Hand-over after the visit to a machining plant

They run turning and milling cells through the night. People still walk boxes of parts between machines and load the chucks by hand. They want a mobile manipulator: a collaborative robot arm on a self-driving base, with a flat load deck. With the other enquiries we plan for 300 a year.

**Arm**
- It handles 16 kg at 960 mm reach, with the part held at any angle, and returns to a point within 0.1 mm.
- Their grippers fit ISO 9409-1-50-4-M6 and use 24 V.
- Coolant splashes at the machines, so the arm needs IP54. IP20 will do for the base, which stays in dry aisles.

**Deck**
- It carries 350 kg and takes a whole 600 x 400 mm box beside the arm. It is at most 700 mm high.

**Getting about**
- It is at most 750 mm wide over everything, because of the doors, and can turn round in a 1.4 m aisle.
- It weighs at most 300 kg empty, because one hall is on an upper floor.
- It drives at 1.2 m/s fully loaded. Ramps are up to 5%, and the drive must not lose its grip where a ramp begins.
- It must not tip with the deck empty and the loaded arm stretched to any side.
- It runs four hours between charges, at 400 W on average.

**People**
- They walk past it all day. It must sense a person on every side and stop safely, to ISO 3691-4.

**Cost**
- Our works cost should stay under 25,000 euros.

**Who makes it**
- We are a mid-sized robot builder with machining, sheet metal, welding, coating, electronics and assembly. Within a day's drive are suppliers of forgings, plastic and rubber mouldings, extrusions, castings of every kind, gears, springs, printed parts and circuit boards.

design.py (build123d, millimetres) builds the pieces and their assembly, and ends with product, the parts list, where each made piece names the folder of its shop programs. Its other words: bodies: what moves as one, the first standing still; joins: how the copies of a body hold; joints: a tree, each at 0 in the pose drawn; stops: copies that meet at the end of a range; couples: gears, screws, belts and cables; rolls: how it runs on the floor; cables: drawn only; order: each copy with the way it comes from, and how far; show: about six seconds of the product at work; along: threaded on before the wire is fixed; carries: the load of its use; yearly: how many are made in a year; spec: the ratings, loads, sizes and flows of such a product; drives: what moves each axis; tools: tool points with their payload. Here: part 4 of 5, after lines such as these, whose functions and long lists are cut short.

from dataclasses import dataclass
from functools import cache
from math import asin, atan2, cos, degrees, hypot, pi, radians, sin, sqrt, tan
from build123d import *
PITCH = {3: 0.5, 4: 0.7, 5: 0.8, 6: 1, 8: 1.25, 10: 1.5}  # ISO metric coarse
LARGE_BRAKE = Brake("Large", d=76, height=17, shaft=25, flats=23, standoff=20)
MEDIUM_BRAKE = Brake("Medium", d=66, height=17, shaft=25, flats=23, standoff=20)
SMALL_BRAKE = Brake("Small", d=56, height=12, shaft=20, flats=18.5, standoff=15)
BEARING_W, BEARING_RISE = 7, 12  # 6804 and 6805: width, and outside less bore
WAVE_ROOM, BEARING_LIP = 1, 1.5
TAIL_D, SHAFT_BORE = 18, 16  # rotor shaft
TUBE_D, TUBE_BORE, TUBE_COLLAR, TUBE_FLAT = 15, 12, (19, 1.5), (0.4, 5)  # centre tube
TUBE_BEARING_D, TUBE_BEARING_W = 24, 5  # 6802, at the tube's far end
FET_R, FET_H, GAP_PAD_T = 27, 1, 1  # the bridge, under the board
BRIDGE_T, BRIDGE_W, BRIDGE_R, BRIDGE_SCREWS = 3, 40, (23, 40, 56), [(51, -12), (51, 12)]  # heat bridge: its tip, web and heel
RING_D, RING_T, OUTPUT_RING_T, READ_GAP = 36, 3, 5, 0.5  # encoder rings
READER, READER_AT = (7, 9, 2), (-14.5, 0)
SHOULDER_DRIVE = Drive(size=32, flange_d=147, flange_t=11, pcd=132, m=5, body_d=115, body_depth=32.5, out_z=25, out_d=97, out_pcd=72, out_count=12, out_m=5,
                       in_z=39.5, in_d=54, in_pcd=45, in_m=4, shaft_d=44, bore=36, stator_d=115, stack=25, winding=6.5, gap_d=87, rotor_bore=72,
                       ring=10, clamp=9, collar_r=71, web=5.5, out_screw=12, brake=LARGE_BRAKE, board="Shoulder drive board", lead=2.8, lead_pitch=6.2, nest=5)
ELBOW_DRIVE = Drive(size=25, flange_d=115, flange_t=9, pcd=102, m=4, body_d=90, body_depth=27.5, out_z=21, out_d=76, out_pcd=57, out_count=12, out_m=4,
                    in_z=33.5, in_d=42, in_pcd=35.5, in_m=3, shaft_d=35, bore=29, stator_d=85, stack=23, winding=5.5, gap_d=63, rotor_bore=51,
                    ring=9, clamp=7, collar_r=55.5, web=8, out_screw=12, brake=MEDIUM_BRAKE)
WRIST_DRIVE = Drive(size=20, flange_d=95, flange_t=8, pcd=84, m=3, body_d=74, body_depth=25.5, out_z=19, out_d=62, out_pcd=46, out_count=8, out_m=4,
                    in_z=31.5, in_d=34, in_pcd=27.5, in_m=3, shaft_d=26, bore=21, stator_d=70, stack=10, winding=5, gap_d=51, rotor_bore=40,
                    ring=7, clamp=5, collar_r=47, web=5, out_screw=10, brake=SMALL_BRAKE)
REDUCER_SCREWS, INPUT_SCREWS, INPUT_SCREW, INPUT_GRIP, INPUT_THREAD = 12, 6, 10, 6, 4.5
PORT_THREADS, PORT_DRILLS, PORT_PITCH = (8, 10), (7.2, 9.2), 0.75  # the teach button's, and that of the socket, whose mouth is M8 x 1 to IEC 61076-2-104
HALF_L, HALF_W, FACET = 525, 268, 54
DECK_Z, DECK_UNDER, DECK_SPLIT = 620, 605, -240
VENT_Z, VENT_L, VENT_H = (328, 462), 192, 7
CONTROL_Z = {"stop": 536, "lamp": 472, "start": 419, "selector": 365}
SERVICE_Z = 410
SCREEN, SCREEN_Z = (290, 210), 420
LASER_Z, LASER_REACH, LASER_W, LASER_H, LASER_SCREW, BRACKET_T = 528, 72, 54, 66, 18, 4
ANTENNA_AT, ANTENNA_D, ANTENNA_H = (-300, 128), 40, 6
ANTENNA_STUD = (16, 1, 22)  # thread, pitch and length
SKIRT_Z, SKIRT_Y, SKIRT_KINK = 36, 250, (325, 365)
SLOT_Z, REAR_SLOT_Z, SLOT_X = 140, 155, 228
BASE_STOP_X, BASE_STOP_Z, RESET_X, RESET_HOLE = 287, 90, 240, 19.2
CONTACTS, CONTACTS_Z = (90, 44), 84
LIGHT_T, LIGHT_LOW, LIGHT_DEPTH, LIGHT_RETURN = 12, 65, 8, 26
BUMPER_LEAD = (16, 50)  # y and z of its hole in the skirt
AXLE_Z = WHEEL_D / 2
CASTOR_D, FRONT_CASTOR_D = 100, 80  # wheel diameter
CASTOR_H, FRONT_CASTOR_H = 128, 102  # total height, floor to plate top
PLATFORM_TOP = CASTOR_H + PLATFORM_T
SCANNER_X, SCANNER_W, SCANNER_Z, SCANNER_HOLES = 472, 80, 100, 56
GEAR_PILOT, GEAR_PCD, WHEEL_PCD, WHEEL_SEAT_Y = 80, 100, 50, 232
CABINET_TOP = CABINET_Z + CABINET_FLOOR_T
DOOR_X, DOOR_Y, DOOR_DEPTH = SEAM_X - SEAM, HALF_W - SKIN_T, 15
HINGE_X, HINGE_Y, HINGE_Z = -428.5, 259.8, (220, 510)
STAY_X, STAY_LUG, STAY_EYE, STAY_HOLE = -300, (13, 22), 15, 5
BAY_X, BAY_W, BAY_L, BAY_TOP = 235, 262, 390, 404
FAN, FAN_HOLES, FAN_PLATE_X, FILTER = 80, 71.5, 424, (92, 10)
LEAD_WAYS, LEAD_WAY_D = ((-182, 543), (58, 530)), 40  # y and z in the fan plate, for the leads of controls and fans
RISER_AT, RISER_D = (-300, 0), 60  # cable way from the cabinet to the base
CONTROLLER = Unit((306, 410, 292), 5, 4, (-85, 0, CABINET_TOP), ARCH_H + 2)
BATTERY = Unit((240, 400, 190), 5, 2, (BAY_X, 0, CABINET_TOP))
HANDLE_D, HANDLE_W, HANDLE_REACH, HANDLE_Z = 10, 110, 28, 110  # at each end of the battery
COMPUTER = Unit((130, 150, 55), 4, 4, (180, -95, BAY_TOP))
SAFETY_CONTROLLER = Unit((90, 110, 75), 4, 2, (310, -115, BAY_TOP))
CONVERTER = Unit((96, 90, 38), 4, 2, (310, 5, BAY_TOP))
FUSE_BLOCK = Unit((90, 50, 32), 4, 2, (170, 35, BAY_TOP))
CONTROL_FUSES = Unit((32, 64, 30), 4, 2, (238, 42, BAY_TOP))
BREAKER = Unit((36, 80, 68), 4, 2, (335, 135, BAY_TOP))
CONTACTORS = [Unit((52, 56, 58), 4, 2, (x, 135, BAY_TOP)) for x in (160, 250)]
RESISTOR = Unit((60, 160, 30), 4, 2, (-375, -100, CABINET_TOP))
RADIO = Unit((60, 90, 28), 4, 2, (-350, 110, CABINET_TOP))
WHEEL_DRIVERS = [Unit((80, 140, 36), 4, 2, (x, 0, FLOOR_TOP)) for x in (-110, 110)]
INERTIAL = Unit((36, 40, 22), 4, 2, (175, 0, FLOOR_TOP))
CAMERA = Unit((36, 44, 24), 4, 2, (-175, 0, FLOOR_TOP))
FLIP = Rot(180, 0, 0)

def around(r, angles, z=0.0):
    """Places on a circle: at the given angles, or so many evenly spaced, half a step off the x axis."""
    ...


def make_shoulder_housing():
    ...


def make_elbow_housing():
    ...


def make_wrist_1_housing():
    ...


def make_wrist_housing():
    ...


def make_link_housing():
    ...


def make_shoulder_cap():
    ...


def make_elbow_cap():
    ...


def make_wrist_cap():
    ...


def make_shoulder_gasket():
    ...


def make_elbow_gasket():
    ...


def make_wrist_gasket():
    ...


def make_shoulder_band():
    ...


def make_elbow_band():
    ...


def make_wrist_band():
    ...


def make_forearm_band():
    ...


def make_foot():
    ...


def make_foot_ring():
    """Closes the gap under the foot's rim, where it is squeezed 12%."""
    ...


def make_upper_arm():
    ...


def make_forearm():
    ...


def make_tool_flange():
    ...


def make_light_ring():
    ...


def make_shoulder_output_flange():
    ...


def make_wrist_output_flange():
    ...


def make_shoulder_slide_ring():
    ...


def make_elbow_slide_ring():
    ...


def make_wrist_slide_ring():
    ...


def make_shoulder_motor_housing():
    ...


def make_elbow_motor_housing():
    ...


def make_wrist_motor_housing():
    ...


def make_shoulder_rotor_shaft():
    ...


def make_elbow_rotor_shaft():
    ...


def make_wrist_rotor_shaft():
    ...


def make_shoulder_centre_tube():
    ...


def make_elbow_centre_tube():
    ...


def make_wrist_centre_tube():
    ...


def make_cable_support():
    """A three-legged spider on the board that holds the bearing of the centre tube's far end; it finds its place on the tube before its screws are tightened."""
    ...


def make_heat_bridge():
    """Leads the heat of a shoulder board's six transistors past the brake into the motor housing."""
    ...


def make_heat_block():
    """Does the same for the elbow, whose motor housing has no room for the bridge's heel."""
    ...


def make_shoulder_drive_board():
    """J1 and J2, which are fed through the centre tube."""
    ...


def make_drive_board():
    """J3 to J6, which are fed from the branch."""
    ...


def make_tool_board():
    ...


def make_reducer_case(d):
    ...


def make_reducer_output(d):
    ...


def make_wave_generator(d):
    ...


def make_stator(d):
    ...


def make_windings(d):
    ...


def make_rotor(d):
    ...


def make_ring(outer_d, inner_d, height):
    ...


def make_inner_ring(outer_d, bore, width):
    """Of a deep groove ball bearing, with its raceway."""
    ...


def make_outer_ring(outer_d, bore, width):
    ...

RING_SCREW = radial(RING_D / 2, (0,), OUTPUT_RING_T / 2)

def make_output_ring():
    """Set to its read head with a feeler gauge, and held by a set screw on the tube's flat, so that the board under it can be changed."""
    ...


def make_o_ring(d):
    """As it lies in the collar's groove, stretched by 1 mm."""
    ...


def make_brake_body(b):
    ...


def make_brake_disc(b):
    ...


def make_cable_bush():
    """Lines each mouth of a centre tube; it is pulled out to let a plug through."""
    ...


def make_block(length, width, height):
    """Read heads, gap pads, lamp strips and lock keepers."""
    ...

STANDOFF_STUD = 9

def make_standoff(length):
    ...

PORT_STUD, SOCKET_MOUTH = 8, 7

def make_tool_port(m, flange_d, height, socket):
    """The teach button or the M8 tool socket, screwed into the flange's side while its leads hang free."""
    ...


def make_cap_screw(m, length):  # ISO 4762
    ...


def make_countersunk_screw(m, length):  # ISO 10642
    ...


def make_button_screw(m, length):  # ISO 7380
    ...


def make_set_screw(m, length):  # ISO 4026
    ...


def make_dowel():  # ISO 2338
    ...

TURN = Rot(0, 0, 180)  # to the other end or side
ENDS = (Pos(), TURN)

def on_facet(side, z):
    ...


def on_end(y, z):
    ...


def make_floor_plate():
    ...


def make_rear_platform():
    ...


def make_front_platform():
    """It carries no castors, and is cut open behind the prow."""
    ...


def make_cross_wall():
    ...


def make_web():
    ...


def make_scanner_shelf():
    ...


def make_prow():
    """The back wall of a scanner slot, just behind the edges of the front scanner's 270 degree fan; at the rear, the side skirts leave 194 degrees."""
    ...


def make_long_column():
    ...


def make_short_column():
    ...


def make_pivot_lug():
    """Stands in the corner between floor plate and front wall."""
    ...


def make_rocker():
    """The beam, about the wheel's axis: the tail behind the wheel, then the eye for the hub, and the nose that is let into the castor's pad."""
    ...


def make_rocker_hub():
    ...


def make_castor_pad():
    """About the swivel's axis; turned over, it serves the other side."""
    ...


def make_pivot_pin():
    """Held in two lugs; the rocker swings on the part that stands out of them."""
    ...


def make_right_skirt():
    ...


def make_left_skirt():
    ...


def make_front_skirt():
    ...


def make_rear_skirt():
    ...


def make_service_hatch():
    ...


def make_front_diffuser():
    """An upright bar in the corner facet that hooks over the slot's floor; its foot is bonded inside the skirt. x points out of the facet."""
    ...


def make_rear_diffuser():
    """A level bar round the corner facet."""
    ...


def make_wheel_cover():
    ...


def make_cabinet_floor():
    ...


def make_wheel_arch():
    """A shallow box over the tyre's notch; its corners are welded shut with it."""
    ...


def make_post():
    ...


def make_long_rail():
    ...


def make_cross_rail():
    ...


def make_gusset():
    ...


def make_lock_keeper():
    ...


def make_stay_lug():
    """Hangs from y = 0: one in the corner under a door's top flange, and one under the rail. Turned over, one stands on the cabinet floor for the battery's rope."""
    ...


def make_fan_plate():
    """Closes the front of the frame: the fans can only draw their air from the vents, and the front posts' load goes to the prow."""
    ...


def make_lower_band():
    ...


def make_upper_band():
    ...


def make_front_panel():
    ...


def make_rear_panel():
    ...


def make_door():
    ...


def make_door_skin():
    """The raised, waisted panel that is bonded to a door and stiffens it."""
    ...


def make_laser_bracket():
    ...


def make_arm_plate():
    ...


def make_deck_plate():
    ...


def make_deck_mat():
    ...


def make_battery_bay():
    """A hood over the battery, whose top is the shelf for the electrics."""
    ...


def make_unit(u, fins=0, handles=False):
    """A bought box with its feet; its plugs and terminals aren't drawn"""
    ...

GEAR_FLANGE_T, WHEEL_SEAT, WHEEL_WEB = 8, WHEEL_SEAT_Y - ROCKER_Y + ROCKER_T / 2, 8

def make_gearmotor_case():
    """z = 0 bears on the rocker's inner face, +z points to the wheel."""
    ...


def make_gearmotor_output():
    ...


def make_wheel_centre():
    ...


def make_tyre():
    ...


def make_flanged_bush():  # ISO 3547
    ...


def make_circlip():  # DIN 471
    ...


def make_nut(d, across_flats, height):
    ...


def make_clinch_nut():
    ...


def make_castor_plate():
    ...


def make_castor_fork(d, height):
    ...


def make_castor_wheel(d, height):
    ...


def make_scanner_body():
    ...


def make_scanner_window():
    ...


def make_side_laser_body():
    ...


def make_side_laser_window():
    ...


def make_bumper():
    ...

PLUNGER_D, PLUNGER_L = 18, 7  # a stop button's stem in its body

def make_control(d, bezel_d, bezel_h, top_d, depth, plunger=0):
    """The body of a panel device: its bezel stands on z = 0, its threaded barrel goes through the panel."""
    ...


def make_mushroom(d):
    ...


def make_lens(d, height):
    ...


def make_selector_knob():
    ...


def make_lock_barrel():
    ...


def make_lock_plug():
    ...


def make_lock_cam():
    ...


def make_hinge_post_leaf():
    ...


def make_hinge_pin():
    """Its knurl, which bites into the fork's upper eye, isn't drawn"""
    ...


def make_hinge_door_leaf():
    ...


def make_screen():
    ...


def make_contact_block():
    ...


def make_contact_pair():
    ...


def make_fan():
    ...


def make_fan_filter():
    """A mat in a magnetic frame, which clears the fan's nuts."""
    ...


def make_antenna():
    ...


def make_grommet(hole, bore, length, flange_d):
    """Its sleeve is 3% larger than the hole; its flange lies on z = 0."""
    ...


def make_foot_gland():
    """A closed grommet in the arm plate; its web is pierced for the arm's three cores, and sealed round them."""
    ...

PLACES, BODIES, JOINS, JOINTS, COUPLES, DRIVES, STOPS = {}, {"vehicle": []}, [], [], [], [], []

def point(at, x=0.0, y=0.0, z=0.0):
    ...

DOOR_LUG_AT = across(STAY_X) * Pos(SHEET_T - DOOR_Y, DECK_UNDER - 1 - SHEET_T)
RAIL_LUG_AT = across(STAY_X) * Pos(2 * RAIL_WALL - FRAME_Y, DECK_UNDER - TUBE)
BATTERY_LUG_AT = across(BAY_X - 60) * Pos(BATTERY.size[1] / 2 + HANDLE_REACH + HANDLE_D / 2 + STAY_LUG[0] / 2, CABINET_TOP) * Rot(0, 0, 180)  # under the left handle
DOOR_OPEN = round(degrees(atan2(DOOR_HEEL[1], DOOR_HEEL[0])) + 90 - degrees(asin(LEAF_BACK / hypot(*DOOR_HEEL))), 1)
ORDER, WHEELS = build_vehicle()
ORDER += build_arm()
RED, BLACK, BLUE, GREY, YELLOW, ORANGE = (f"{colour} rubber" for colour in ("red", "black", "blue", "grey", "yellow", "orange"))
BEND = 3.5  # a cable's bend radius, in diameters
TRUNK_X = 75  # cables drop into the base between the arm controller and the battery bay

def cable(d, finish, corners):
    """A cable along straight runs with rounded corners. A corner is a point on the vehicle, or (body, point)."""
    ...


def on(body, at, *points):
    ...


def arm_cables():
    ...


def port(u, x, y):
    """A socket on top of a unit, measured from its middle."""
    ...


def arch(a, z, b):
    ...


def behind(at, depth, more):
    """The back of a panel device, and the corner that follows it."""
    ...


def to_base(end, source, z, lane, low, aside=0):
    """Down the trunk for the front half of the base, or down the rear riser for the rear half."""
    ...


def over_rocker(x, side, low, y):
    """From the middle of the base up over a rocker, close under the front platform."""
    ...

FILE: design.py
def power_cables():
    drive, charge = CONTACTORS
    front, rear = WHEEL_DRIVERS[1], WHEEL_DRIVERS[0]
    cables = []
    for x, y, z, finish in ((-6, 12, 505, RED), (6, -4, 514, BLACK)):
        x0, side = BREAKER.at[0] + x, BATTERY.size[1] / 2
        cables += [cable(7, finish, [(x0, side, 350), (x0, side + 32, 350), (x0, side + 32, 440), (x0, BREAKER.at[1] + BREAKER.size[1] / 2, 440)]),
                   cable(7, finish, arch(port(BREAKER, x, -25), z, port(FUSE_BLOCK, 36, y)))]
    for k, finish in enumerate((RED, BLACK)):
        y = 46 + 6 * k
        cables += [cable(7, finish, arch(port(FUSE_BLOCK, -40, 8 * k - 6), 530, port(CONTROLLER, 110, 145 + 12 * k))),
                   cable(5, finish, arch(port(FUSE_BLOCK, -24, 6 * k - 10), 486, (TRUNK_X + 8, y + 12, port(front, 0, 0)[2]))),
                   cable(5, finish, [*arch(port(FUSE_BLOCK, -30 + 6 * k, -20), 472 + 6 * k, (TRUNK_X, y, 165))[:-1], *arch(port(rear, 0, y), 165, (TRUNK_X, y, 200))[-2::-1]]),
                   cable(7, finish, [*to_base(TURN, (port(charge, 10, 15), port(FUSE_BLOCK, 26, 18))[k], 566, 7.2 * k - 3.6, CONTACTS_Z, -14), (-HALF_L, 3.6 - 7.2 * k, CONTACTS_Z)]),
                   cable(4, finish, arch(port(CONVERTER, -38, 6 * k - 20), 470, port(CONTROL_FUSES, 8, 6 * k - 26)))]
    release = behind(TURN * on_facet(-1, SERVICE_Z), 40, 65)
    x, y, _ = release[1]
    cables += [cable(5, GREY, [*release, (x, 80, SERVICE_Z), *arch((x, 80, 0), 522, port(FUSE_BLOCK, 0, -4))[1:]]),
               cable(4, GREY, [*[(*p[:2], SERVICE_Z + 5) for p in release], (CONTROLLER.at[0] - CONTROLLER.size[0] / 2, y, SERVICE_Z + 5)]),
               cable(4, GREY, [*[(*p[:2], SERVICE_Z - 5) for p in release], (RISER_AT[0] + 14, 14, SERVICE_Z - 5), (RISER_AT[0] + 14, 14, 106), *arch((0, 0, 0), 106, port(rear, -25, 14))[2:]])]
    cables += [cable(9, RED, arch(port(FUSE_BLOCK, -34, 14), 498, port(drive, -14, -16))), cable(9, RED, arch(port(FUSE_BLOCK, 12, 16), 496, port(charge, -12, -12))),
               cable(9, RED, arch(port(drive, 6, -6), 498, port(FUSE_BLOCK, -10, 14))),
               cable(7, RED, arch(port(FUSE_BLOCK, 20, -16), 478, port(CONVERTER, -38, 35))),
               cable(4, RED, arch(port(CONTROL_FUSES, 8, -12), 498, port(SAFETY_CONTROLLER, 38, 46))), cable(4, RED, arch(port(CONTROL_FUSES, -8, -12), 478, port(COMPUTER, 55, 64))),
               cable(6, ORANGE, [(CONTROLLER.at[0] - CONTROLLER.size[0] / 2, -165, 260), *arch((0, 0, 0), 260, port(RESISTOR, 0, -65))[2:]])]
    for driver, side, body in ((front, -1, "right rocker"), (rear, 1, "left rocker")):
        for d, finish, y, reach in ((9, ORANGE, 62, 120), (6, GREY, 48, 90)):
            start, motor = port(driver, -side * 25, side * y), (0, side * reach, AXLE_Z + 40)
            *fixed, above, end = arch(start, 168, motor)
            cables.append(cable(d, finish, [*fixed, (body, above), (body, end)]))
    for z, y in zip(VENT_Z, (62, 54)):
        x = FAN_PLATE_X + 14
        cables.append(cable(4, RED, [(x, FAN / 2, z), *arch((x, y, z), LEAD_WAYS[1][1], port(CONTROL_FUSES, 8, y - 36))]))
    return cables


def safety_cables():
    s = lambda i, k: port(SAFETY_CONTROLLER, 12 * i - 36, 14 * k - 46)
    cables = [cable(4, YELLOW, arch(s(i, 6), 532, port(u, 16, -18))) for i, u in enumerate(CONTACTORS)]
    cables.append(cable(5, YELLOW, arch(s(0, 0), 520, port(CONTROLLER, 125, -161))))
    for k, (end, z) in enumerate(zip(ENDS, (504, 540))):
        there = lambda *points: [point(end, *p) for p in points]
        stop_y, low = SKIRT_Y - 40, BASE_STOP_Z - 4
        to_stop, link = [(BASE_STOP_X, -20, low), (BASE_STOP_X, -70, low), (BASE_STOP_X, -stop_y, low)], [(BASE_STOP_X, j * stop_y, low + 8) for j in (-1, 1)]
        if end is ENDS[0]:
            to_stop[1:] = [*over_rocker(BASE_STOP_X, -1, low, stop_y + 12), (BASE_STOP_X, -stop_y - 12, BASE_STOP_Z + 9)]
            right, left = ([*over_rocker(BASE_STOP_X - 5, j, low + 8, stop_y + 18), (BASE_STOP_X - 5, j * (stop_y + 18), BASE_STOP_Z + 7.5)] for j in (-1, 1))
            link = right[::-1] + left
        cables += [cable(5, YELLOW, to_base(end, s(k, 2), z, 9, 112) + there((SCANNER_X - SCANNER_W / 2, 9, 112))),
                   cable(4, YELLOW, to_base(end, s(k, 3), z + 6, BUMPER_LEAD[0], 92) + there((340, BUMPER_LEAD[0], 92), (380, *BUMPER_LEAD), (HALF_L, *BUMPER_LEAD))),
                   cable(4, YELLOW, to_base(end, s(k, 1), z + 12, -20, low) + there(*to_stop)),
                   cable(4, YELLOW, there(*link))]
    reset = [(RESET_X + 4, -28, BASE_STOP_Z), *over_rocker(RESET_X + 4, -1, BASE_STOP_Z, SKIRT_Y - 22), (RESET_X + 4, 22 - SKIRT_Y, BASE_STOP_Z + 6.4)]
    cables.append(cable(4, YELLOW, to_base(ENDS[0], s(2, 1), 522, -28, BASE_STOP_Z) + reset))
    cables.append(cable(4, YELLOW, [*to_base(TURN, s(3, 4), 546, 0, CONTACTS_Z - 7, 20), (-HALF_L, 0, CONTACTS_Z - 7)]))
    cables.append(cable(5, YELLOW, arch(s(2, 4), 527, (TRUNK_X, -50, port(WHEEL_DRIVERS[1], 0, 0)[2]))))
    cables.append(cable(4, YELLOW, arch(port(WHEEL_DRIVERS[1], 0, -34), 156, port(WHEEL_DRIVERS[0], 0, -34))))

    stop = behind(on_facet(-1, CONTROL_Z["stop"]), 40, 16)
    cables.append(cable(4, YELLOW, stop + arch(stop[1], CONTROL_Z["stop"], s(6, 0))[2:]))
    for k, (name, depth) in enumerate((("lamp", 30), ("start", 40), ("selector", 40)), 1):
        device = behind(on_facet(-1, CONTROL_Z[name]), depth, 56 + 7 * k - depth)
        cables.append(cable(4, YELLOW, [device[0], *arch(device[1], CONTROL_Z["stop"] + 5 * k, s(6, k))]))
    right, left = (behind(TURN * on_facet(j, CONTROL_Z["stop"]), 40, 18) for j in (1, -1))
    z = CONTROL_Z["stop"]
    cables += [cable(4, YELLOW, [*right, (right[1][0], -100, z), *arch(right[1], z, s(3, 3))[2:]]), cable(4, YELLOW, [(*p[:2], z - 6) for p in right + left[::-1]])]

    for end, body, socket in zip(ENDS, ("right door", "left door"), (s(3, 0), s(4, 5))):
        y, x = 12 - DOOR_Y, HINGE_X + 45
        door = on(body, end, (0, -DOOR_Y - BRACKET_T, LASER_Z), (0, y, LASER_Z), (0, y, 450), (x, y, 450), (x, y, 410))
        loop = [point(end, *p) for p in ((x, y, 330), (x, -175, 330), (x, -175, 450), (x, -90, 450))]
        cables.append(cable(4, YELLOW, door + loop[:-1] + arch(loop[-1], 558, socket)))
    return cables


def data_cables():
    c = lambda i, k: port(COMPUTER, 12 * i - 55, k * 64)
    front, rear = WHEEL_DRIVERS[1], WHEEL_DRIVERS[0]
    cables = [cable(5, BLUE, arch(c(0, -1), 519, port(CONTROLLER, 125, -140))), cable(4, BLUE, arch(c(0, 1), 480, (TRUNK_X, -40, port(front, 0, 0)[2]))),
              cable(5, BLUE, arch(port(front, 0, 50), 155, port(rear, 14, 38))), cable(5, BLUE, arch(c(1, 1), 509, port(RADIO, 0, -30))),
              cable(5, BLUE, arch(c(8, -1), 500, port(SAFETY_CONTROLLER, -36, -32))),
              cable(3, BLACK, arch(port(RADIO, 15, 30), 560, (*ANTENNA_AT, DECK_Z - ANTENNA_STUD[2])))]
    plug = (BAY_X - 80, BATTERY.size[1] / 2, 350)
    cables.append(cable(4, BLUE, [plug, *arch((plug[0], plug[1] + 24, plug[2]), 512, port(COMPUTER, 0, 0))]))
    for k, (end, z) in enumerate(zip(ENDS, (492, 553))):
        cables.append(cable(5, BLUE, [*to_base(end, c(3 + k, -1), z, -9, 112, 8), point(end, SCANNER_X - SCANNER_W / 2, -9, 112)]))
    for i, (u, lane) in enumerate(((INERTIAL, 0), (CAMERA, -8)), 2):
        low = 104 if u is INERTIAL else 148
        cables.append(cable(4, BLUE, [*arch(c(i, 1), 480 + 3 * i, (TRUNK_X, lane, low)), *arch((0, 0, 0), low, port(u, 0, lane))[2:]]))
    screen, socket = behind(TURN * on_end(70, SCREEN_Z), 36, 30), behind(TURN * on_facet(1, SERVICE_Z), 30, 75)
    cables += [cable(6, BLUE, [screen[0], *arch(screen[1], 515, c(4, 1))]),
               cable(5, BLUE, [*socket, (socket[1][0], -110, SERVICE_Z), *arch((socket[1][0], -110, 0), 508, c(1, -1))[1:]])]
    for k, end in enumerate(ENDS):
        def lamp(j):
            facet = on_facet(j, 112)
            start = [point(facet, z=-LIGHT_DEPTH - 3)] if end is ENDS[0] else [point(facet, 0, PLATFORM_TOP - 112, -LIGHT_DEPTH), point(facet, z=-LIGHT_DEPTH)]
            turn = point(facet, z=-34)
            inward = [(262 + 4 * j, turn[1], 112), (262 + 4 * j, j * 120, 101)]
            if end is ENDS[0]:  # outside the castor's pad
                inward = [(turn[0] - 22, j * (SKIRT_Y - 13), 116), *over_rocker(262 + 4 * j, j, 101, SKIRT_Y - 13)[::-1]]
            return [point(end, *p) for p in (*start, turn, *inward)]
        for j, lane in ((1, 24), (-1, -14)):
            cables.append(cable(4, GREY, to_base(end, c(5 + 2 * k + (j > 0), 1), (484, 528)[k] + 2 * j, lane, 101) + [point(end, 262 + 4 * j, lane, 101)] + lamp(j)[::-1]))
    return cables


def door_stay(end, body, d=3):
    """A wire rope from lug to lug that hangs in a loop, and is taut 5 degrees before the hinge's stop."""
    door, rail = ((at * Pos(STAY_LUG[0] / 2, -STAY_EYE)).position for at in (DOOR_LUG_AT, RAIL_LUG_AT))
    pin = Vector(HINGE_X, -HINGE_Y)
    taut = (pin + (door - pin).rotate(Axis.Z, 5 - DOOR_OPEN) - rail).length
    x, corners = STAY_X + 16, 4 * BEND * d * (2 - pi / 2)
    low = (door.Z + rail.Z + 2 * (x - STAY_X) + rail.Y - door.Y - corners - taut) / 2
    return cable(d, "stainless steel", on(body, end, door, (x, door.Y, door.Z), (x, door.Y, low)) + on("vehicle", end, (x, rail.Y, low), (x, rail.Y, rail.Z), rail))


def battery_stop(d=3):
    """A wire rope from the lug on the cabinet floor to the battery's left handle; it is taut when the battery is 165 mm out, 80 mm before it can tip."""
    x, y, z = point(BATTERY_LUG_AT, STAY_LUG[0] / 2, -STAY_EYE)
    return cable(d, "stainless steel", [(x, y, z), (BAY_X + 45, y, z), (BAY_X + 45, y, CABINET_TOP + HANDLE_Z - HANDLE_D)])


CABLES = arm_cables() + power_cables() + safety_cables() + data_cables() + [door_stay(end, body) for end, body in zip(ENDS, ("right door", "left door"))] + [battery_stop()]

# ---------------------------------------------------------------- the product
ARM_PAINT, ARM_PLASTIC, TEAL = "#d5dfea paint", "#d5dfea plastic", "#35c4c4 plastic"
DARK_PAINT, WHITE_PAINT, FRAME_PAINT = "#4c4c4e paint", "#f7f7f1 paint", "#2a2a2c paint"


def made(folder, material, finish, **words):
    return {"folder": folder, "material": material, "finish": finish, **words}


def bought(name, material=None, finish=None, grams=None, **words):
    return {"bought": name, **({"material": material, "finish": finish, "grams": grams} if material else {}), **words}


def tapped(places, m, depth):
    return [{"male": False, "d": m, "pitch": PITCH[m], "from": point(at), "to": point(at, z=-depth)} for at in places]


def output_threads(d):
    return tapped([at * FLIP for at in around(d.out_pcd / 2, d.out_count, -d.out_z)], d.out_m, d.out_thread)


def input_threads(d):
    return tapped(around(d.in_pcd / 2, INPUT_SCREWS, d.in_z), d.in_m, INPUT_THREAD)


def ring_thread():
    return tapped(RING_SCREW, 3, (RING_D - TUBE_D) / 2)


def barrel_thread(d, pitch, length):
    return [{"male": True, "d": d, "pitch": pitch, "from": [0, 0, 0], "to": [0, 0, -length]}]


def nut_thread(d, pitch, height):
    return [{"male": False, "d": d, "pitch": pitch, "from": [0, 0, 0], "to": [0, 0, height]}]


def standoff_threads(length):
    return tapped([Pos(0, 0, length)], 3, 7) + barrel_thread(3, PITCH[3], STANDOFF_STUD)


if __name__ == "__main__":
    assembly = Compound(children=[
        *[at * make_foot() for at in PLACES["Foot"]],  # Foot
        *[at * make_foot_ring() for at in PLACES["Foot ring"]],  # Foot ring
        *[at * make_shoulder_housing() for at in PLACES["Shoulder housing"]],  # Shoulder housing
        *[at * make_elbow_housing() for at in PLACES["Elbow housing"]],  # Elbow housing
        *[at * make_link_housing() for at in PLACES["Link housing"]],  # Link housing
        *[at * make_wrist_1_housing() for at in PLACES["Wrist 1 housing"]],  # Wrist 1 housing
        *[at * make_wrist_housing() for at in PLACES["Wrist housing"]],  # Wrist housing
        *[at * make_upper_arm() for at in PLACES["Upper arm"]],  # Upper arm
        *[at * make_forearm() for at in PLACES["Forearm"]],  # Forearm
        *[at * make_tool_flange() for at in PLACES["Tool flange"]],  # Tool flange
        *[at * make_light_ring() for at in PLACES["Light ring"]],  # Light ring
        *[at * make_shoulder_band() for at in PLACES["Shoulder band"]],  # Shoulder band
        *[at * make_elbow_band() for at in PLACES["Elbow band"]],  # Elbow band
        *[at * make_wrist_band() for at in PLACES["Wrist band"]],  # Wrist band
        *[at * make_forearm_band() for at in PLACES["Forearm band"]],  # Forearm band
        *[at * make_shoulder_output_flange() for at in PLACES["Shoulder output flange"]],  # Shoulder output flange
        *[at * make_wrist_output_flange() for at in PLACES["Wrist output flange"]],  # Wrist output flange
        *[at * make_shoulder_cap() for at in PLACES["Shoulder cap"]],  # Shoulder cap
        *[at * make_shoulder_gasket() for at in PLACES["Shoulder gasket"]],  # Shoulder gasket
        *[at * make_shoulder_slide_ring() for at in PLACES["Shoulder slide ring"]],  # Shoulder slide ring
        *[at * make_shoulder_motor_housing() for at in PLACES["Shoulder motor housing"]],  # Shoulder motor housing
        *[at * make_shoulder_rotor_shaft() for at in PLACES["Shoulder rotor shaft"]],  # Shoulder rotor shaft
        *[at * make_shoulder_centre_tube() for at in PLACES["Shoulder centre tube"]],  # Shoulder centre tube
        *[at * make_reducer_case(SHOULDER_DRIVE) for at in PLACES["Shoulder reducer case"]],  # Shoulder reducer case
        *[at * make_reducer_output(SHOULDER_DRIVE) for at in PLACES["Shoulder reducer output"]],  # Shoulder reducer output
        *[at * make_wave_generator(SHOULDER_DRIVE) for at in PLACES["Shoulder wave generator"]],  # Shoulder wave generator
        *[at * make_stator(SHOULDER_DRIVE) for at in PLACES["Shoulder stator"]],  # Shoulder stator
        *[at * make_windings(SHOULDER_DRIVE) for at in PLACES["Shoulder windings"]],  # Shoulder windings
        *[at * make_rotor(SHOULDER_DRIVE) for at in PLACES["Shoulder rotor"]],  # Shoulder rotor
        *[at * make_elbow_cap() for at in PLACES["Elbow cap"]],  # Elbow cap
        *[at * make_elbow_gasket() for at in PLACES["Elbow gasket"]],  # Elbow gasket
        *[at * make_elbow_slide_ring() for at in PLACES["Elbow slide ring"]],  # Elbow slide ring
        *[at * make_elbow_motor_housing() for at in PLACES["Elbow motor housing"]],  # Elbow motor housing
        *[at * make_elbow_rotor_shaft() for at in PLACES["Elbow rotor shaft"]],  # Elbow rotor shaft
        *[at * make_elbow_centre_tube() for at in PLACES["Elbow centre tube"]],  # Elbow centre tube
        *[at * make_reducer_case(ELBOW_DRIVE) for at in PLACES["Elbow reducer case"]],  # Elbow reducer case
        *[at * make_reducer_output(ELBOW_DRIVE) for at in PLACES["Elbow reducer output"]],  # Elbow reducer output
        *[at * make_wave_generator(ELBOW_DRIVE) for at in PLACES["Elbow wave generator"]],  # Elbow wave generator
        *[at * make_stator(ELBOW_DRIVE) for at in PLACES["Elbow stator"]],  # Elbow stator
        *[at * make_windings(ELBOW_DRIVE) for at in PLACES["Elbow windings"]],  # Elbow windings
        *[at * make_rotor(ELBOW_DRIVE) for at in PLACES["Elbow rotor"]],  # Elbow rotor
        *[at * make_wrist_cap() for at in PLACES["Wrist cap"]],  # Wrist cap
        *[at * make_wrist_gasket() for at in PLACES["Wrist gasket"]],  # Wrist gasket
        *[at * make_wrist_slide_ring() for at in PLACES["Wrist slide ring"]],  # Wrist slide ring
        *[at * make_wrist_motor_housing() for at in PLACES["Wrist motor housing"]],  # Wrist motor housing
        *[at * make_wrist_rotor_shaft() for at in PLACES["Wrist rotor shaft"]],  # Wrist rotor shaft
        *[at * make_wrist_centre_tube() for at in PLACES["Wrist centre tube"]],  # Wrist centre tube
        *[at * make_reducer_case(WRIST_DRIVE) for at in PLACES["Wrist reducer case"]],  # Wrist reducer case
        *[at * make_reducer_output(WRIST_DRIVE) for at in PLACES["Wrist reducer output"]],  # Wrist reducer output
        *[at * make_wave_generator(WRIST_DRIVE) for at in PLACES["Wrist wave generator"]],  # Wrist wave generator
        *[at * make_stator(WRIST_DRIVE) for at in PLACES["Wrist stator"]],  # Wrist stator
        *[at * make_windings(WRIST_DRIVE) for at in PLACES["Wrist windings"]],  # Wrist windings
        *[at * make_rotor(WRIST_DRIVE) for at in PLACES["Wrist rotor"]],  # Wrist rotor
        *[at * make_brake_body(LARGE_BRAKE) for at in PLACES["Large brake"]],  # Large brake
        *[at * make_brake_disc(LARGE_BRAKE) for at in PLACES["Large brake disc"]],  # Large brake disc
        *[at * make_inner_ring(28.8, 25, BEARING_W) for at in PLACES["Large bearing inner ring"]],  # Large bearing inner ring
        *[at * make_outer_ring(37, 29.2, BEARING_W) for at in PLACES["Large bearing outer ring"]],  # Large bearing outer ring
        *[at * make_ring(36.7, 32.5, WAVE_ROOM) for at in PLACES["Large wave spring"]],  # Large wave spring
        *[at * make_standoff(LARGE_BRAKE.standoff) for at in PLACES["Large standoff"]],  # Large standoff
        *[at * make_brake_body(MEDIUM_BRAKE) for at in PLACES["Medium brake"]],  # Medium brake
        *[at * make_brake_disc(MEDIUM_BRAKE) for at in PLACES["Medium brake disc"]],  # Medium brake disc
        *[at * make_brake_body(SMALL_BRAKE) for at in PLACES["Small brake"]],  # Small brake
        *[at * make_brake_disc(SMALL_BRAKE) for at in PLACES["Small brake disc"]],  # Small brake disc
        *[at * make_inner_ring(23.8, 20, BEARING_W) for at in PLACES["Small bearing inner ring"]],  # Small bearing inner ring
        *[at * make_outer_ring(32, 24.2, BEARING_W) for at in PLACES["Small bearing outer ring"]],  # Small bearing outer ring
        *[at * make_ring(31.7, 27.5, WAVE_ROOM) for at in PLACES["Small wave spring"]],  # Small wave spring
        *[at * make_standoff(SMALL_BRAKE.standoff) for at in PLACES["Small standoff"]],  # Small standoff
        *[at * make_ring(RING_D, TAIL_D, RING_T) for at in PLACES["Motor encoder ring"]],  # Motor encoder ring
        *[at * make_output_ring() for at in PLACES["Output encoder ring"]],  # Output encoder ring
        *[at * make_block(*READER) for at in PLACES["Motor encoder read head"]],  # Motor encoder read head
        *[at * make_block(*READER) for at in PLACES["Output encoder read head"]],  # Output encoder read head
        *[at * make_cable_bush() for at in PLACES["Cable bush"]],  # Cable bush
        *[at * make_cable_support() for at in PLACES["Cable support"]],  # Cable support
        *[at * make_inner_ring(17.9, TUBE_D, TUBE_BEARING_W) for at in PLACES["Tube bearing inner ring"]],  # Tube bearing inner ring
        *[at * make_outer_ring(TUBE_BEARING_D, 18.3, TUBE_BEARING_W) for at in PLACES["Tube bearing outer ring"]],  # Tube bearing outer ring
        *[at * make_o_ring(SHOULDER_DRIVE) for at in PLACES["Shoulder O-ring"]],  # Shoulder O-ring
        *[at * make_o_ring(ELBOW_DRIVE) for at in PLACES["Elbow O-ring"]],  # Elbow O-ring
        *[at * make_o_ring(WRIST_DRIVE) for at in PLACES["Wrist O-ring"]],  # Wrist O-ring
        *[at * make_heat_bridge() for at in PLACES["Heat bridge"]],  # Heat bridge
        *[at * make_heat_block() for at in PLACES["Heat block"]],  # Heat block
        *[at * make_block(7, BRIDGE_W, GAP_PAD_T) for at in PLACES["Gap pad"]],  # Gap pad
        *[at * make_shoulder_drive_board() for at in PLACES["Shoulder drive board"]],  # Shoulder drive board
        *[at * make_drive_board() for at in PLACES["Drive board"]],  # Drive board
        *[at * make_tool_board() for at in PLACES["Tool board"]],  # Tool board
        *[at * make_tool_port(PORT_THREADS[0], 10, 3, False) for at in PLACES["Teach button"]],  # Teach button
        *[at * make_tool_port(PORT_THREADS[1], 13, 6, True) for at in PLACES["Tool socket"]],  # Tool socket
        *[at * make_floor_plate() for at in PLACES["Floor plate"]],  # Floor plate
        *[at * make_front_platform() for at in PLACES["Front platform"]],  # Front platform
        *[at * make_rear_platform() for at in PLACES["Rear platform"]],  # Rear platform
        *[at * make_cross_wall() for at in PLACES["Cross wall"]],  # Cross wall
        *[at * make_web() for at in PLACES["Web"]],  # Web
        *[at * make_scanner_shelf() for at in PLACES["Scanner shelf"]],  # Scanner shelf
        *[at * make_long_column() for at in PLACES["Long column"]],  # Long column
        *[at * make_short_column() for at in PLACES["Short column"]],  # Short column
        *[at * make_pivot_lug() for at in PLACES["Pivot lug"]],  # Pivot lug
        *[at * make_cabinet_floor() for at in PLACES["Cabinet floor"]],  # Cabinet floor
        *[at * make_post() for at in PLACES["Post"]],  # Post
        *[at * make_long_rail() for at in PLACES["Long rail"]],  # Long rail
        *[at * make_cross_rail() for at in PLACES["Cross rail"]],  # Cross rail
        *[at * make_gusset() for at in PLACES["Gusset"]],  # Gusset
        *[at * make_lock_keeper() for at in PLACES["Lock keeper"]],  # Lock keeper
        *[at * make_stay_lug() for at in PLACES["Stay lug"]],  # Stay lug
        *[at * make_prow() for at in PLACES["Prow"]],  # Prow
        *[at * make_fan_plate() for at in PLACES["Fan plate"]],  # Fan plate
        *[at * make_wheel_arch() for at in PLACES["Wheel arch"]],  # Wheel arch
        *[at * make_rocker() for at in PLACES["Rocker"]],  # Rocker
        *[at * make_rocker_hub() for at in PLACES["Rocker hub"]],  # Rocker hub
        *[at * make_castor_pad() for at in PLACES["Castor pad"]],  # Castor pad
        *[at * make_pivot_pin() for at in PLACES["Pivot pin"]],  # Pivot pin
        *[at * make_right_skirt() for at in PLACES["Right skirt"]],  # Right skirt
        *[at * make_left_skirt() for at in PLACES["Left skirt"]],  # Left skirt
        *[at * make_front_skirt() for at in PLACES["Front skirt"]],  # Front skirt
        *[at * make_rear_skirt() for at in PLACES["Rear skirt"]],  # Rear skirt
        *[at * make_service_hatch() for at in PLACES["Service hatch"]],  # Service hatch
        *[at * make_lower_band() for at in PLACES["Lower band"]],  # Lower band
        *[at * make_upper_band() for at in PLACES["Upper band"]],  # Upper band
        *[at * make_door() for at in PLACES["Door"]],  # Door
        *[at * make_laser_bracket() for at in PLACES["Laser bracket"]],  # Laser bracket
        *[at * make_front_panel() for at in PLACES["Front panel"]],  # Front panel
        *[at * make_rear_panel() for at in PLACES["Rear panel"]],  # Rear panel
        *[at * make_door_skin() for at in PLACES["Door skin"]],  # Door skin
        *[at * make_battery_bay() for at in PLACES["Battery bay"]],  # Battery bay
        *[at * make_front_diffuser() for at in PLACES["Front diffuser"]],  # Front diffuser
        *[at * make_rear_diffuser() for at in PLACES["Rear diffuser"]],  # Rear diffuser
        *[at * make_wheel_cover() for at in PLACES["Wheel cover"]],  # Wheel cover
        *[at * make_arm_plate() for at in PLACES["Arm plate"]],  # Arm plate
        *[at * make_deck_plate() for at in PLACES["Deck plate"]],  # Deck plate
        *[at * make_deck_mat() for at in PLACES["Deck mat"]],  # Deck mat
        *[at * make_gearmotor_case() for at in PLACES["Wheel gearmotor"]],  # Wheel gearmotor
        *[at * make_gearmotor_output() for at in PLACES["Wheel gearmotor output"]],  # Wheel gearmotor output
        *[at * make_wheel_centre() for at in PLACES["Wheel centre"]],  # Wheel centre
        *[at * make_tyre() for at in PLACES["Tyre"]],  # Tyre
        *[at * make_castor_plate() for at in PLACES["Castor plate"]],  # Castor plate
        *[at * make_castor_fork(CASTOR_D, CASTOR_H) for at in PLACES["Castor fork"]],  # Castor fork
        *[at * make_castor_wheel(CASTOR_D, CASTOR_H) for at in PLACES["Castor wheel"]],  # Castor wheel
        *[at * make_castor_plate() for at in PLACES["Front castor plate"]],  # Front castor plate
        *[at * make_castor_fork(FRONT_CASTOR_D, FRONT_CASTOR_H) for at in PLACES["Front castor fork"]],  # Front castor fork
        *[at * make_castor_wheel(FRONT_CASTOR_D, FRONT_CASTOR_H) for at in PLACES["Front castor wheel"]],  # Front castor wheel
        *[at * make_flanged_bush() for at in PLACES["Flanged bush"]],  # Flanged bush
        *[at * make_circlip() for at in PLACES["Pivot clip"]],  # Pivot clip
        *[at * make_clinch_nut() for at in PLACES["Clinch nut"]],  # Clinch nut
        *[at * make_unit(CONTROLLER, fins=12) for at in PLACES["Arm controller"]],  # Arm controller
        *[at * make_unit(BATTERY, handles=True) for at in PLACES["Battery"]],  # Battery
        *[at * make_unit(COMPUTER, fins=10) for at in PLACES["Computer"]],  # Computer
        *[at * make_unit(SAFETY_CONTROLLER) for at in PLACES["Safety controller"]],  # Safety controller
        *[at * make_unit(CONVERTER, fins=8) for at in PLACES["Converter"]],  # Converter
        *[at * make_unit(FUSE_BLOCK) for at in PLACES["Fuse block"]],  # Fuse block
        *[at * make_unit(CONTROL_FUSES) for at in PLACES["Control fuse block"]],  # Control fuse block
        *[at * make_unit(BREAKER) for at in PLACES["Breaker"]],  # Breaker
        *[at * make_unit(CONTACTORS[0]) for at in PLACES["Contactor"]],  # Contactor
        *[at * make_unit(RESISTOR, fins=5) for at in PLACES["Braking resistor"]],  # Braking resistor
        *[at * make_unit(RADIO) for at in PLACES["Radio"]],  # Radio
        *[at * make_unit(WHEEL_DRIVERS[0], fins=7) for at in PLACES["Wheel driver"]],  # Wheel driver
        *[at * make_unit(INERTIAL) for at in PLACES["Inertial sensor"]],  # Inertial sensor
        *[at * make_unit(CAMERA) for at in PLACES["Code camera"]],  # Code camera
        *[at * make_scanner_body() for at in PLACES["Safety scanner"]],  # Safety scanner
        *[at * make_scanner_window() for at in PLACES["Safety scanner window"]],  # Safety scanner window
        *[at * make_side_laser_body() for at in PLACES["Side laser"]],  # Side laser
        *[at * make_side_laser_window() for at in PLACES["Side laser window"]],  # Side laser window
        *[at * make_bumper() for at in PLACES["Bumper"]],  # Bumper
        *[at * make_block(10, 56, 3) for at in PLACES["Front lamp strip"]],  # Front lamp strip
        *[at * make_block(10, 60, SLOT_Z - PLATFORM_TOP) for at in PLACES["Rear lamp strip"]],  # Rear lamp strip
        *[at * make_control(22, 60, 12, 44, 40, PLUNGER_D) for at in PLACES["Base stop button"]],  # Base stop button
        *[at * make_mushroom(38) for at in PLACES["Base stop head"]],  # Base stop head
        *[at * make_control(22, 58, 9, 26, 40, PLUNGER_D) for at in PLACES["Corner stop button"]],  # Corner stop button
        *[at * make_mushroom(30) for at in PLACES["Corner stop head"]],  # Corner stop head
        *[at * make_control(22, 30, 10, 29, 40) for at in PLACES["Start button"]],  # Start button
        *[at * make_lens(21, 2) for at in PLACES["Start button lens"]],  # Start button lens
        *[at * make_control(22, 30, 10, 29, 40) for at in PLACES["Mode selector"]],  # Mode selector
        *[at * make_selector_knob() for at in PLACES["Mode selector knob"]],  # Mode selector knob
        *[at * make_control(22, 30, 10, 29, 40) for at in PLACES["Brake release switch"]],  # Brake release switch
        *[at * make_selector_knob() for at in PLACES["Brake release knob"]],  # Brake release knob
        *[at * make_control(19, 22, 6, 15, 30) for at in PLACES["Signal lamp"]],  # Signal lamp
        *[at * make_control(19, 23, 4, 19, 30) for at in PLACES["Reset button"]],  # Reset button
        *[at * make_control(19, 26, 10, 22, 30) for at in PLACES["Service socket"]],  # Service socket
        *[at * make_nut(22, 26, 6) for at in PLACES["Panel nut 22"]],  # Panel nut 22
        *[at * make_nut(19, 22, 3) for at in PLACES["Panel nut 19"]],  # Panel nut 19
        *[at * make_lock_barrel() for at in PLACES["Lock barrel"]],  # Lock barrel
        *[at * make_lock_plug() for at in PLACES["Lock plug"]],  # Lock plug
        *[at * make_lock_cam() for at in PLACES["Lock cam"]],  # Lock cam
        *[at * make_nut(19, 22, 3) for at in PLACES["Lock nut"]],  # Lock nut
        *[at * make_hinge_post_leaf() for at in PLACES["Hinge post leaf"]],  # Hinge post leaf
        *[at * make_hinge_door_leaf() for at in PLACES["Hinge door leaf"]],  # Hinge door leaf
        *[at * make_hinge_pin() for at in PLACES["Hinge pin"]],  # Hinge pin
        *[at * make_screen() for at in PLACES["Touch screen"]],  # Touch screen
        *[at * make_contact_block() for at in PLACES["Charging contact block"]],  # Charging contact block
        *[at * make_contact_pair() for at in PLACES["Charging contacts"]],  # Charging contacts
        *[at * make_fan() for at in PLACES["Fan"]],  # Fan
        *[at * make_fan_filter() for at in PLACES["Fan filter"]],  # Fan filter
        *[at * make_antenna() for at in PLACES["Antenna"]],  # Antenna
        *[at * make_nut(ANTENNA_STUD[0], 22, 4) for at in PLACES["Antenna nut"]],  # Antenna nut
        *[at * make_grommet(LEAD_WAY_D, 34, 6, 48) for at in PLACES["Lead grommet"]],  # Lead grommet
        *[at * make_grommet(RISER_D, 54, 8, 68) for at in PLACES["Riser grommet"]],  # Riser grommet
        *[at * make_foot_gland() for at in PLACES["Foot gland"]],  # Foot gland
        *[at * make_dowel() for at in PLACES["Dowel"]],  # Dowel
        *[at * make_button_screw(3, 16) for at in PLACES["Button screw M3x16"]],  # Button screw M3x16
        *[at * make_button_screw(4, 8) for at in PLACES["Button screw M4x8"]],  # Button screw M4x8
        *[at * make_button_screw(4, 12) for at in PLACES["Button screw M4x12"]],  # Button screw M4x12
        *[at * make_cap_screw(3, 6) for at in PLACES["Cap screw M3x6"]],  # Cap screw M3x6
        *[at * make_cap_screw(3, 8) for at in PLACES["Cap screw M3x8"]],  # Cap screw M3x8
        *[at * make_cap_screw(3, 10) for at in PLACES["Cap screw M3x10"]],  # Cap screw M3x10
        *[at * make_cap_screw(3, 20) for at in PLACES["Cap screw M3x20"]],  # Cap screw M3x20
        *[at * make_cap_screw(4, 8) for at in PLACES["Cap screw M4x8"]],  # Cap screw M4x8
        *[at * make_cap_screw(4, 10) for at in PLACES["Cap screw M4x10"]],  # Cap screw M4x10
        *[at * make_cap_screw(4, 12) for at in PLACES["Cap screw M4x12"]],  # Cap screw M4x12
        *[at * make_cap_screw(4, 25) for at in PLACES["Cap screw M4x25"]],  # Cap screw M4x25
        *[at * make_cap_screw(4, 30) for at in PLACES["Cap screw M4x30"]],  # Cap screw M4x30
        *[at * make_cap_screw(5, 8) for at in PLACES["Cap screw M5x8"]],  # Cap screw M5x8
        *[at * make_cap_screw(5, 12) for at in PLACES["Cap screw M5x12"]],  # Cap screw M5x12
        *[at * make_cap_screw(5, 20) for at in PLACES["Cap screw M5x20"]],  # Cap screw M5x20
        *[at * make_cap_screw(5, 30) for at in PLACES["Cap screw M5x30"]],  # Cap screw M5x30
        *[at * make_cap_screw(6, 16) for at in PLACES["Cap screw M6x16"]],  # Cap screw M6x16

        *[at * make_cap_screw(6, 20) for at in PLACES["Cap screw M6x20"]],  # Cap screw M6x20
        *[at * make_cap_screw(8, 10) for at in PLACES["Cap screw M8x10"]],  # Cap screw M8x10
        *[at * make_cap_screw(8, 12) for at in PLACES["Cap screw M8x12"]],  # Cap screw M8x12
        *[at * make_cap_screw(10, 20) for at in PLACES["Cap screw M10x20"]],  # Cap screw M10x20
        *[at * make_countersunk_screw(4, 12) for at in PLACES["Countersunk screw M4x12"]],  # Countersunk screw M4x12
        *[at * make_countersunk_screw(5, 16) for at in PLACES["Countersunk screw M5x16"]],  # Countersunk screw M5x16
        *[at * make_countersunk_screw(6, 16) for at in PLACES["Countersunk screw M6x16"]],  # Countersunk screw M6x16
        *[at * make_set_screw(3, 8) for at in PLACES["Set screw M3x8"]],  # Set screw M3x8
    ])

product = {
    "name": "Mobile manipulator: 16 kg collaborative robot arm on a differential-drive base",
    "yearly": 300,
    # Every screw is locked: with medium thread locker, or with a dry nylon patch where it passes through plastics.
    "pieces": {
        "Foot": made("foot", "aluminium A356", ARM_PAINT),
        "Foot ring": made("foot_ring", "rubber NBR", "black rubber"),
        "Shoulder housing": made("shoulder_housing", "aluminium A356", ARM_PAINT),
        "Elbow housing": made("elbow_housing", "aluminium A356", ARM_PAINT),
        "Link housing": made("link_housing", "aluminium A356", ARM_PAINT),
        "Wrist 1 housing": made("wrist_1_housing", "aluminium A356", ARM_PAINT),
        "Wrist housing": made("wrist_housing", "aluminium A356", ARM_PAINT),
        "Upper arm": made("upper_arm", "aluminium 6061-T6", "aluminium"),
        "Forearm": made("forearm", "aluminium 6061-T6", "aluminium"),
        "Tool flange": made("tool_flange", "aluminium 6061-T6", "black anodised aluminium"),
        "Light ring": made("light_ring", "acrylic", TEAL),
        "Shoulder band": made("shoulder_band", "rubber NBR", ARM_PLASTIC),
        "Elbow band": made("elbow_band", "rubber NBR", ARM_PLASTIC),
        "Wrist band": made("wrist_band", "rubber NBR", ARM_PLASTIC),
        "Forearm band": made("forearm_band", "rubber NBR", ARM_PLASTIC),
        "Shoulder output flange": made("shoulder_output_flange", "aluminium 7075-T6", "aluminium"),
        "Wrist output flange": made("wrist_output_flange", "aluminium 7075-T6", "aluminium"),
        "Shoulder cap": made("shoulder_cap", "PC-ABS", ARM_PLASTIC),
        "Shoulder gasket": made("shoulder_gasket", "rubber NBR", "grey rubber"),
        "Shoulder slide ring": made("shoulder_slide_ring", "aluminium 6061-T6", "#8d97a3 anodised aluminium"),
        "Shoulder motor housing": made("shoulder_motor_housing", "aluminium 6061-T6", "aluminium"),
        "Shoulder rotor shaft": made("shoulder_rotor_shaft", "steel C45", "steel"),
        "Shoulder centre tube": made("shoulder_centre_tube", "aluminium 6061-T6", "aluminium"),
        "Shoulder reducer case": bought("strain wave reducer, size 32, high-torque grade, hollow shaft, piloted output, 100 to 1, 178 N m at 2000 rpm, 281 average, 433 peak, bore 36", "alloy steel", "grey steel", 3060),
        "Shoulder reducer output": bought("strain wave reducer, size 32, high-torque grade, hollow shaft, piloted output, 100 to 1, 178 N m at 2000 rpm, 281 average, 433 peak, bore 36", "bearing steel", "bright steel", 900, threads=output_threads(SHOULDER_DRIVE)),
        "Shoulder wave generator": bought("strain wave reducer, size 32, high-torque grade, hollow shaft, piloted output, 100 to 1, 178 N m at 2000 rpm, 281 average, 433 peak, bore 36", "alloy steel", "bright steel", 400, threads=input_threads(SHOULDER_DRIVE)),
        "Shoulder stator": bought("frameless torque motor 115 x 25, bore 72, 4.3 N m, 48 V 23 A, 3000 rpm, with thermistor", "laminated silicon steel", "steel", 549),
        "Shoulder windings": bought("frameless torque motor 115 x 25, bore 72, 4.3 N m, 48 V 23 A, 3000 rpm, with thermistor", "copper, potted", "copper", 370),
        "Shoulder rotor": bought("frameless torque motor 115 x 25, bore 72, 4.3 N m, 48 V 23 A, 3000 rpm, with thermistor", "steel ring with neodymium magnets", "nickel", 367),
        "Elbow cap": made("elbow_cap", "PC-ABS", ARM_PLASTIC),
        "Elbow gasket": made("elbow_gasket", "rubber NBR", "grey rubber"),
        "Elbow slide ring": made("elbow_slide_ring", "aluminium 6061-T6", "#8d97a3 anodised aluminium"),
        "Elbow motor housing": made("elbow_motor_housing", "aluminium 6061-T6", "aluminium"),
        "Elbow rotor shaft": made("elbow_rotor_shaft", "steel C45", "steel"),
        "Elbow centre tube": made("elbow_centre_tube", "aluminium 6061-T6", "aluminium"),
        "Elbow reducer case": bought("strain wave reducer, size 25, high-torque grade, hollow shaft, piloted output, 100 to 1, 87 N m at 2000 rpm, 140 average, 204 peak, bore 29", "alloy steel", "grey steel", 1428),
        "Elbow reducer output": bought("strain wave reducer, size 25, high-torque grade, hollow shaft, piloted output, 100 to 1, 87 N m at 2000 rpm, 140 average, 204 peak, bore 29", "bearing steel", "bright steel", 420, threads=output_threads(ELBOW_DRIVE)),
        "Elbow wave generator": bought("strain wave reducer, size 25, high-torque grade, hollow shaft, piloted output, 100 to 1, 87 N m at 2000 rpm, 140 average, 204 peak, bore 29", "alloy steel", "bright steel", 200, threads=input_threads(ELBOW_DRIVE)),
        "Elbow stator": bought("frameless torque motor 85 x 23, bore 51, 2.4 N m, 48 V 16 A, 3750 rpm, with thermistor", "laminated silicon steel", "steel", 291),
        "Elbow windings": bought("frameless torque motor 85 x 23, bore 51, 2.4 N m, 48 V 16 A, 3750 rpm, with thermistor", "copper, potted", "copper", 170),
        "Elbow rotor": bought("frameless torque motor 85 x 23, bore 51, 2.4 N m, 48 V 16 A, 3750 rpm, with thermistor", "steel ring with neodymium magnets", "nickel", 191),
        "Wrist cap": made("wrist_cap", "PC-ABS", ARM_PLASTIC),
        "Wrist gasket": made("wrist_gasket", "rubber NBR", "grey rubber"),
        "Wrist slide ring": made("wrist_slide_ring", "aluminium 6061-T6", "#8d97a3 anodised aluminium"),
        "Wrist motor housing": made("wrist_motor_housing", "aluminium 6061-T6", "aluminium"),
        "Wrist rotor shaft": made("wrist_rotor_shaft", "steel C45", "steel"),
        "Wrist centre tube": made("wrist_centre_tube", "aluminium 6061-T6", "aluminium"),
        "Wrist reducer case": bought("strain wave reducer, size 20, hollow shaft, piloted output, 100 to 1, 40 N m, bore 21", "alloy steel", "grey steel", 938),
        "Wrist reducer output": bought("strain wave reducer, size 20, hollow shaft, piloted output, 100 to 1, 40 N m, bore 21", "bearing steel", "bright steel", 276, threads=output_threads(WRIST_DRIVE)),
        "Wrist wave generator": bought("strain wave reducer, size 20, hollow shaft, piloted output, 100 to 1, 40 N m, bore 21", "alloy steel", "bright steel", 120, threads=input_threads(WRIST_DRIVE)),
        "Wrist stator": bought("frameless torque motor 70 x 10, bore 40, 0.75 N m, 48 V 5 A, 3750 rpm, with thermistor", "laminated silicon steel", "steel", 89),
        "Wrist windings": bought("frameless torque motor 70 x 10, bore 40, 0.75 N m, 48 V 5 A, 3750 rpm, with thermistor", "copper, potted", "copper", 103),
        "Wrist rotor": bought("frameless torque motor 70 x 10, bore 40, 0.75 N m, 48 V 5 A, 3750 rpm, with thermistor", "steel ring with neodymium magnets", "nickel", 72),
        "Large brake": bought("spring-applied hollow-shaft brake 4 N m, 48 V 10 W, bore 25", "steel", "zinc steel", 400),
        "Large brake disc": bought("spring-applied hollow-shaft brake 4 N m, 48 V 10 W, bore 25", "steel", "grey steel", 45),
        "Large bearing inner ring": bought("BEARING 6805"),
        "Large bearing outer ring": bought("BEARING 6805"),
        "Large wave spring": bought("wave spring washer for a 37 mm bearing, 60 N at 1 mm", "spring steel", "blackened steel", 0.6, flexible=True),
        "Large standoff": bought("male-female hexagon standoff M3 x 20 + 9, 5.5 across flats, brass", "brass", "brass", 4, threads=standoff_threads(LARGE_BRAKE.standoff)),
        "Medium brake": bought("spring-applied hollow-shaft brake 2 N m, 48 V 8 W, bore 25", "steel", "zinc steel", 300),
        "Medium brake disc": bought("spring-applied hollow-shaft brake 2 N m, 48 V 8 W, bore 25", "steel", "grey steel", 45),
        "Small brake": bought("spring-applied hollow-shaft brake 0.8 N m, 48 V 6 W, bore 20", "steel", "zinc steel", 190),
        "Small brake disc": bought("spring-applied hollow-shaft brake 0.8 N m, 48 V 6 W, bore 20", "steel", "grey steel", 35),
        "Small bearing inner ring": bought("BEARING 6804"),
        "Small bearing outer ring": bought("BEARING 6804"),
        "Small wave spring": bought("wave spring washer for a 32 mm bearing, 60 N at 1 mm", "spring steel", "blackened steel", 0.6, flexible=True),
        "Small standoff": bought("male-female hexagon standoff M3 x 15 + 9, 5.5 across flats, brass", "brass", "brass", 3, threads=standoff_threads(SMALL_BRAKE.standoff)),
        "Motor encoder ring": bought("magnetic encoder ring 36, bore 18 H6, incremental, 16384 steps", "stainless steel", "black", 14),
        "Output encoder ring": bought("magnetic encoder ring 36, bore 15, absolute 19 bit, on a hub for a set screw", "stainless steel", "black", 33, threads=ring_thread()),
        "Motor encoder read head": bought("off-axis magnetic encoder read head, incremental, 3.3 V, surface mount", "epoxy", "black plastic", 0.3),
        "Output encoder read head": bought("off-axis magnetic encoder read head, absolute, 3.3 V, surface mount", "epoxy", "black plastic", 0.3),
        "Cable bush": bought("sleeve grommet for a 12 mm bore, 10 inside", "rubber", "black rubber", 0.4),
        "Cable support": made("cable_support", "PA6-GF30", "black plastic"),
        "Tube bearing inner ring": bought("BEARING 6802"),
        "Tube bearing outer ring": bought("BEARING 6802"),
        "Shoulder O-ring": bought("O-ring 138 x 2, NBR 70, greased", "rubber NBR", "black rubber", 1.7),
        "Elbow O-ring": bought("O-ring 107 x 2, NBR 70, greased", "rubber NBR", "black rubber", 1.3),
        "Wrist O-ring": bought("O-ring 90 x 2, NBR 70, greased", "rubber NBR", "black rubber", 1.1),
        "Heat bridge": made("heat_bridge", "aluminium 5052-H32", "aluminium"),
        "Heat block": made("heat_block", "aluminium 6061-T6", "aluminium"),
        "Gap pad": bought("thermal gap pad 40 x 7, 1.5 thick and fitted at 1, 5 W/m K, self-adhesive", "silicone", "light blue rubber", 1),
        "Shoulder drive board": made("shoulder_drive_board", "FR4", "green"),
        "Drive board": made("drive_board", "FR4", "green"),
        "Tool board": made("tool_board", "FR4", "green"),
        "Teach button": bought("miniature push button M8 x 0.75, sealed, 24 V, with leads", "stainless steel", "white plastic", 4, threads=barrel_thread(PORT_THREADS[0], PORT_PITCH, PORT_STUD)),
        "Tool socket": bought("circular panel socket M8, 8 poles, 30 V 1.5 A, front mounting M10 x 0.75, with leads", "brass", "nickel", 7, threads=barrel_thread(PORT_THREADS[1], PORT_PITCH, PORT_STUD)),
        "Floor plate": made("floor_plate", "mild steel S235", FRAME_PAINT),
        "Front platform": made("front_platform", "mild steel S235", FRAME_PAINT),
        "Rear platform": made("rear_platform", "mild steel S235", FRAME_PAINT),
        "Cross wall": made("cross_wall", "mild steel S235", FRAME_PAINT),
        "Web": made("web", "mild steel S235", FRAME_PAINT),
        "Scanner shelf": made("scanner_shelf", "mild steel S235", FRAME_PAINT),
        "Long column": made("long_column", "mild steel S235", FRAME_PAINT),
        "Short column": made("short_column", "mild steel S235", FRAME_PAINT),
        "Pivot lug": made("pivot_lug", "mild steel S235", FRAME_PAINT),
        "Cabinet floor": made("cabinet_floor", "mild steel S235", FRAME_PAINT),
        "Post": made("post", "mild steel S235", FRAME_PAINT),
        "Long rail": made("long_rail", "mild steel S235", FRAME_PAINT),
        "Cross rail": made("cross_rail", "mild steel S235", FRAME_PAINT),
        "Gusset": made("gusset", "mild steel S235", FRAME_PAINT),
        "Lock keeper": made("lock_keeper", "mild steel S235", FRAME_PAINT),
        "Stay lug": made("stay_lug", "mild steel S235", FRAME_PAINT),
        "Prow": made("prow", "steel DC01", FRAME_PAINT),
        "Fan plate": made("fan_plate", "steel DC01", FRAME_PAINT),
        "Wheel arch": made("wheel_arch", "steel DC01", FRAME_PAINT),
        "Rocker": made("rocker", "mild steel S235", FRAME_PAINT),
        "Rocker hub": made("rocker_hub", "mild steel S235", FRAME_PAINT),
        "Castor pad": made("castor_pad", "mild steel S235", FRAME_PAINT),
        "Pivot pin": made("pivot_pin", "steel C45", "blackened steel"),
        "Right skirt": made("right_skirt", "steel DC01", DARK_PAINT),
        "Left skirt": made("left_skirt", "steel DC01", DARK_PAINT),
        "Front skirt": made("front_skirt", "steel DC01", DARK_PAINT),
        "Rear skirt": made("rear_skirt", "steel DC01", DARK_PAINT),
        "Service hatch": made("service_hatch", "steel DC01", DARK_PAINT),
        "Lower band": made("lower_band", "steel DC01", DARK_PAINT),
        "Upper band": made("upper_band", "steel DC01", DARK_PAINT),
        "Door": made("door", "steel DC01", DARK_PAINT),
        "Laser bracket": made("laser_bracket", "mild steel S235", DARK_PAINT),
        "Front panel": made("front_panel", "steel DC01", WHITE_PAINT),
        "Rear panel": made("rear_panel", "steel DC01", WHITE_PAINT),
        "Door skin": made("door_skin", "aluminium 5052-H32", WHITE_PAINT),
        "Battery bay": made("battery_bay", "galvanised steel DX51D", "zinc steel"),
        "Front diffuser": made("front_diffuser", "acrylic", TEAL),
        "Rear diffuser": made("rear_diffuser", "acrylic", TEAL),
        "Wheel cover": made("wheel_cover", "ABS", "#505052 plastic"),
        "Arm plate": made("arm_plate", "mild steel S235", DARK_PAINT),
        "Deck plate": made("deck_plate", "aluminium 6061-T6", "aluminium"),
        "Deck mat": made("deck_mat", "rubber NBR", "#48484a rubber"),
        "Wheel gearmotor": bought("servo gearmotor 48 V 750 W, planetary 20 to 1, 45 N m, with encoder and brake 3.2 N m", "steel and aluminium", "black paint", 4900),
        "Wheel gearmotor output": bought("servo gearmotor 48 V 750 W, planetary 20 to 1, 45 N m, with encoder and brake 3.2 N m", "alloy steel", "bright steel", 600, threads=tapped(around(WHEEL_PCD / 2, 6, WHEEL_SEAT), 6, 10)),
        "Wheel centre": bought("polyurethane drive wheel 190 x 48, cast iron centre, flange mount, 600 kg", "cast iron", "grey paint", 2140),
        "Tyre": bought("polyurethane drive wheel 190 x 48, cast iron centre, flange mount, 600 kg", "polyurethane rubber", "black rubber", 410),
        "Castor plate": bought("heavy swivel castor, top plate 100 x 85, 100 x 40 polyurethane, 250 kg", "zinc steel", "zinc steel", 355),
        "Castor fork": bought("heavy swivel castor, top plate 100 x 85, 100 x 40 polyurethane, 250 kg", "zinc steel", "zinc steel", 370),
        "Castor wheel": bought("heavy swivel castor, top plate 100 x 85, 100 x 40 polyurethane, 250 kg", "polyurethane rubber", "dark grey rubber", 250),
        "Front castor plate": bought("heavy swivel castor, top plate 100 x 85, 80 x 40 polyurethane, 250 kg", "zinc steel", "zinc steel", 355),
        "Front castor fork": bought("heavy swivel castor, top plate 100 x 85, 80 x 40 polyurethane, 250 kg", "zinc steel", "zinc steel", 320),
        "Front castor wheel": bought("heavy swivel castor, top plate 100 x 85, 80 x 40 polyurethane, 250 kg", "polyurethane rubber", "dark grey rubber", 170),
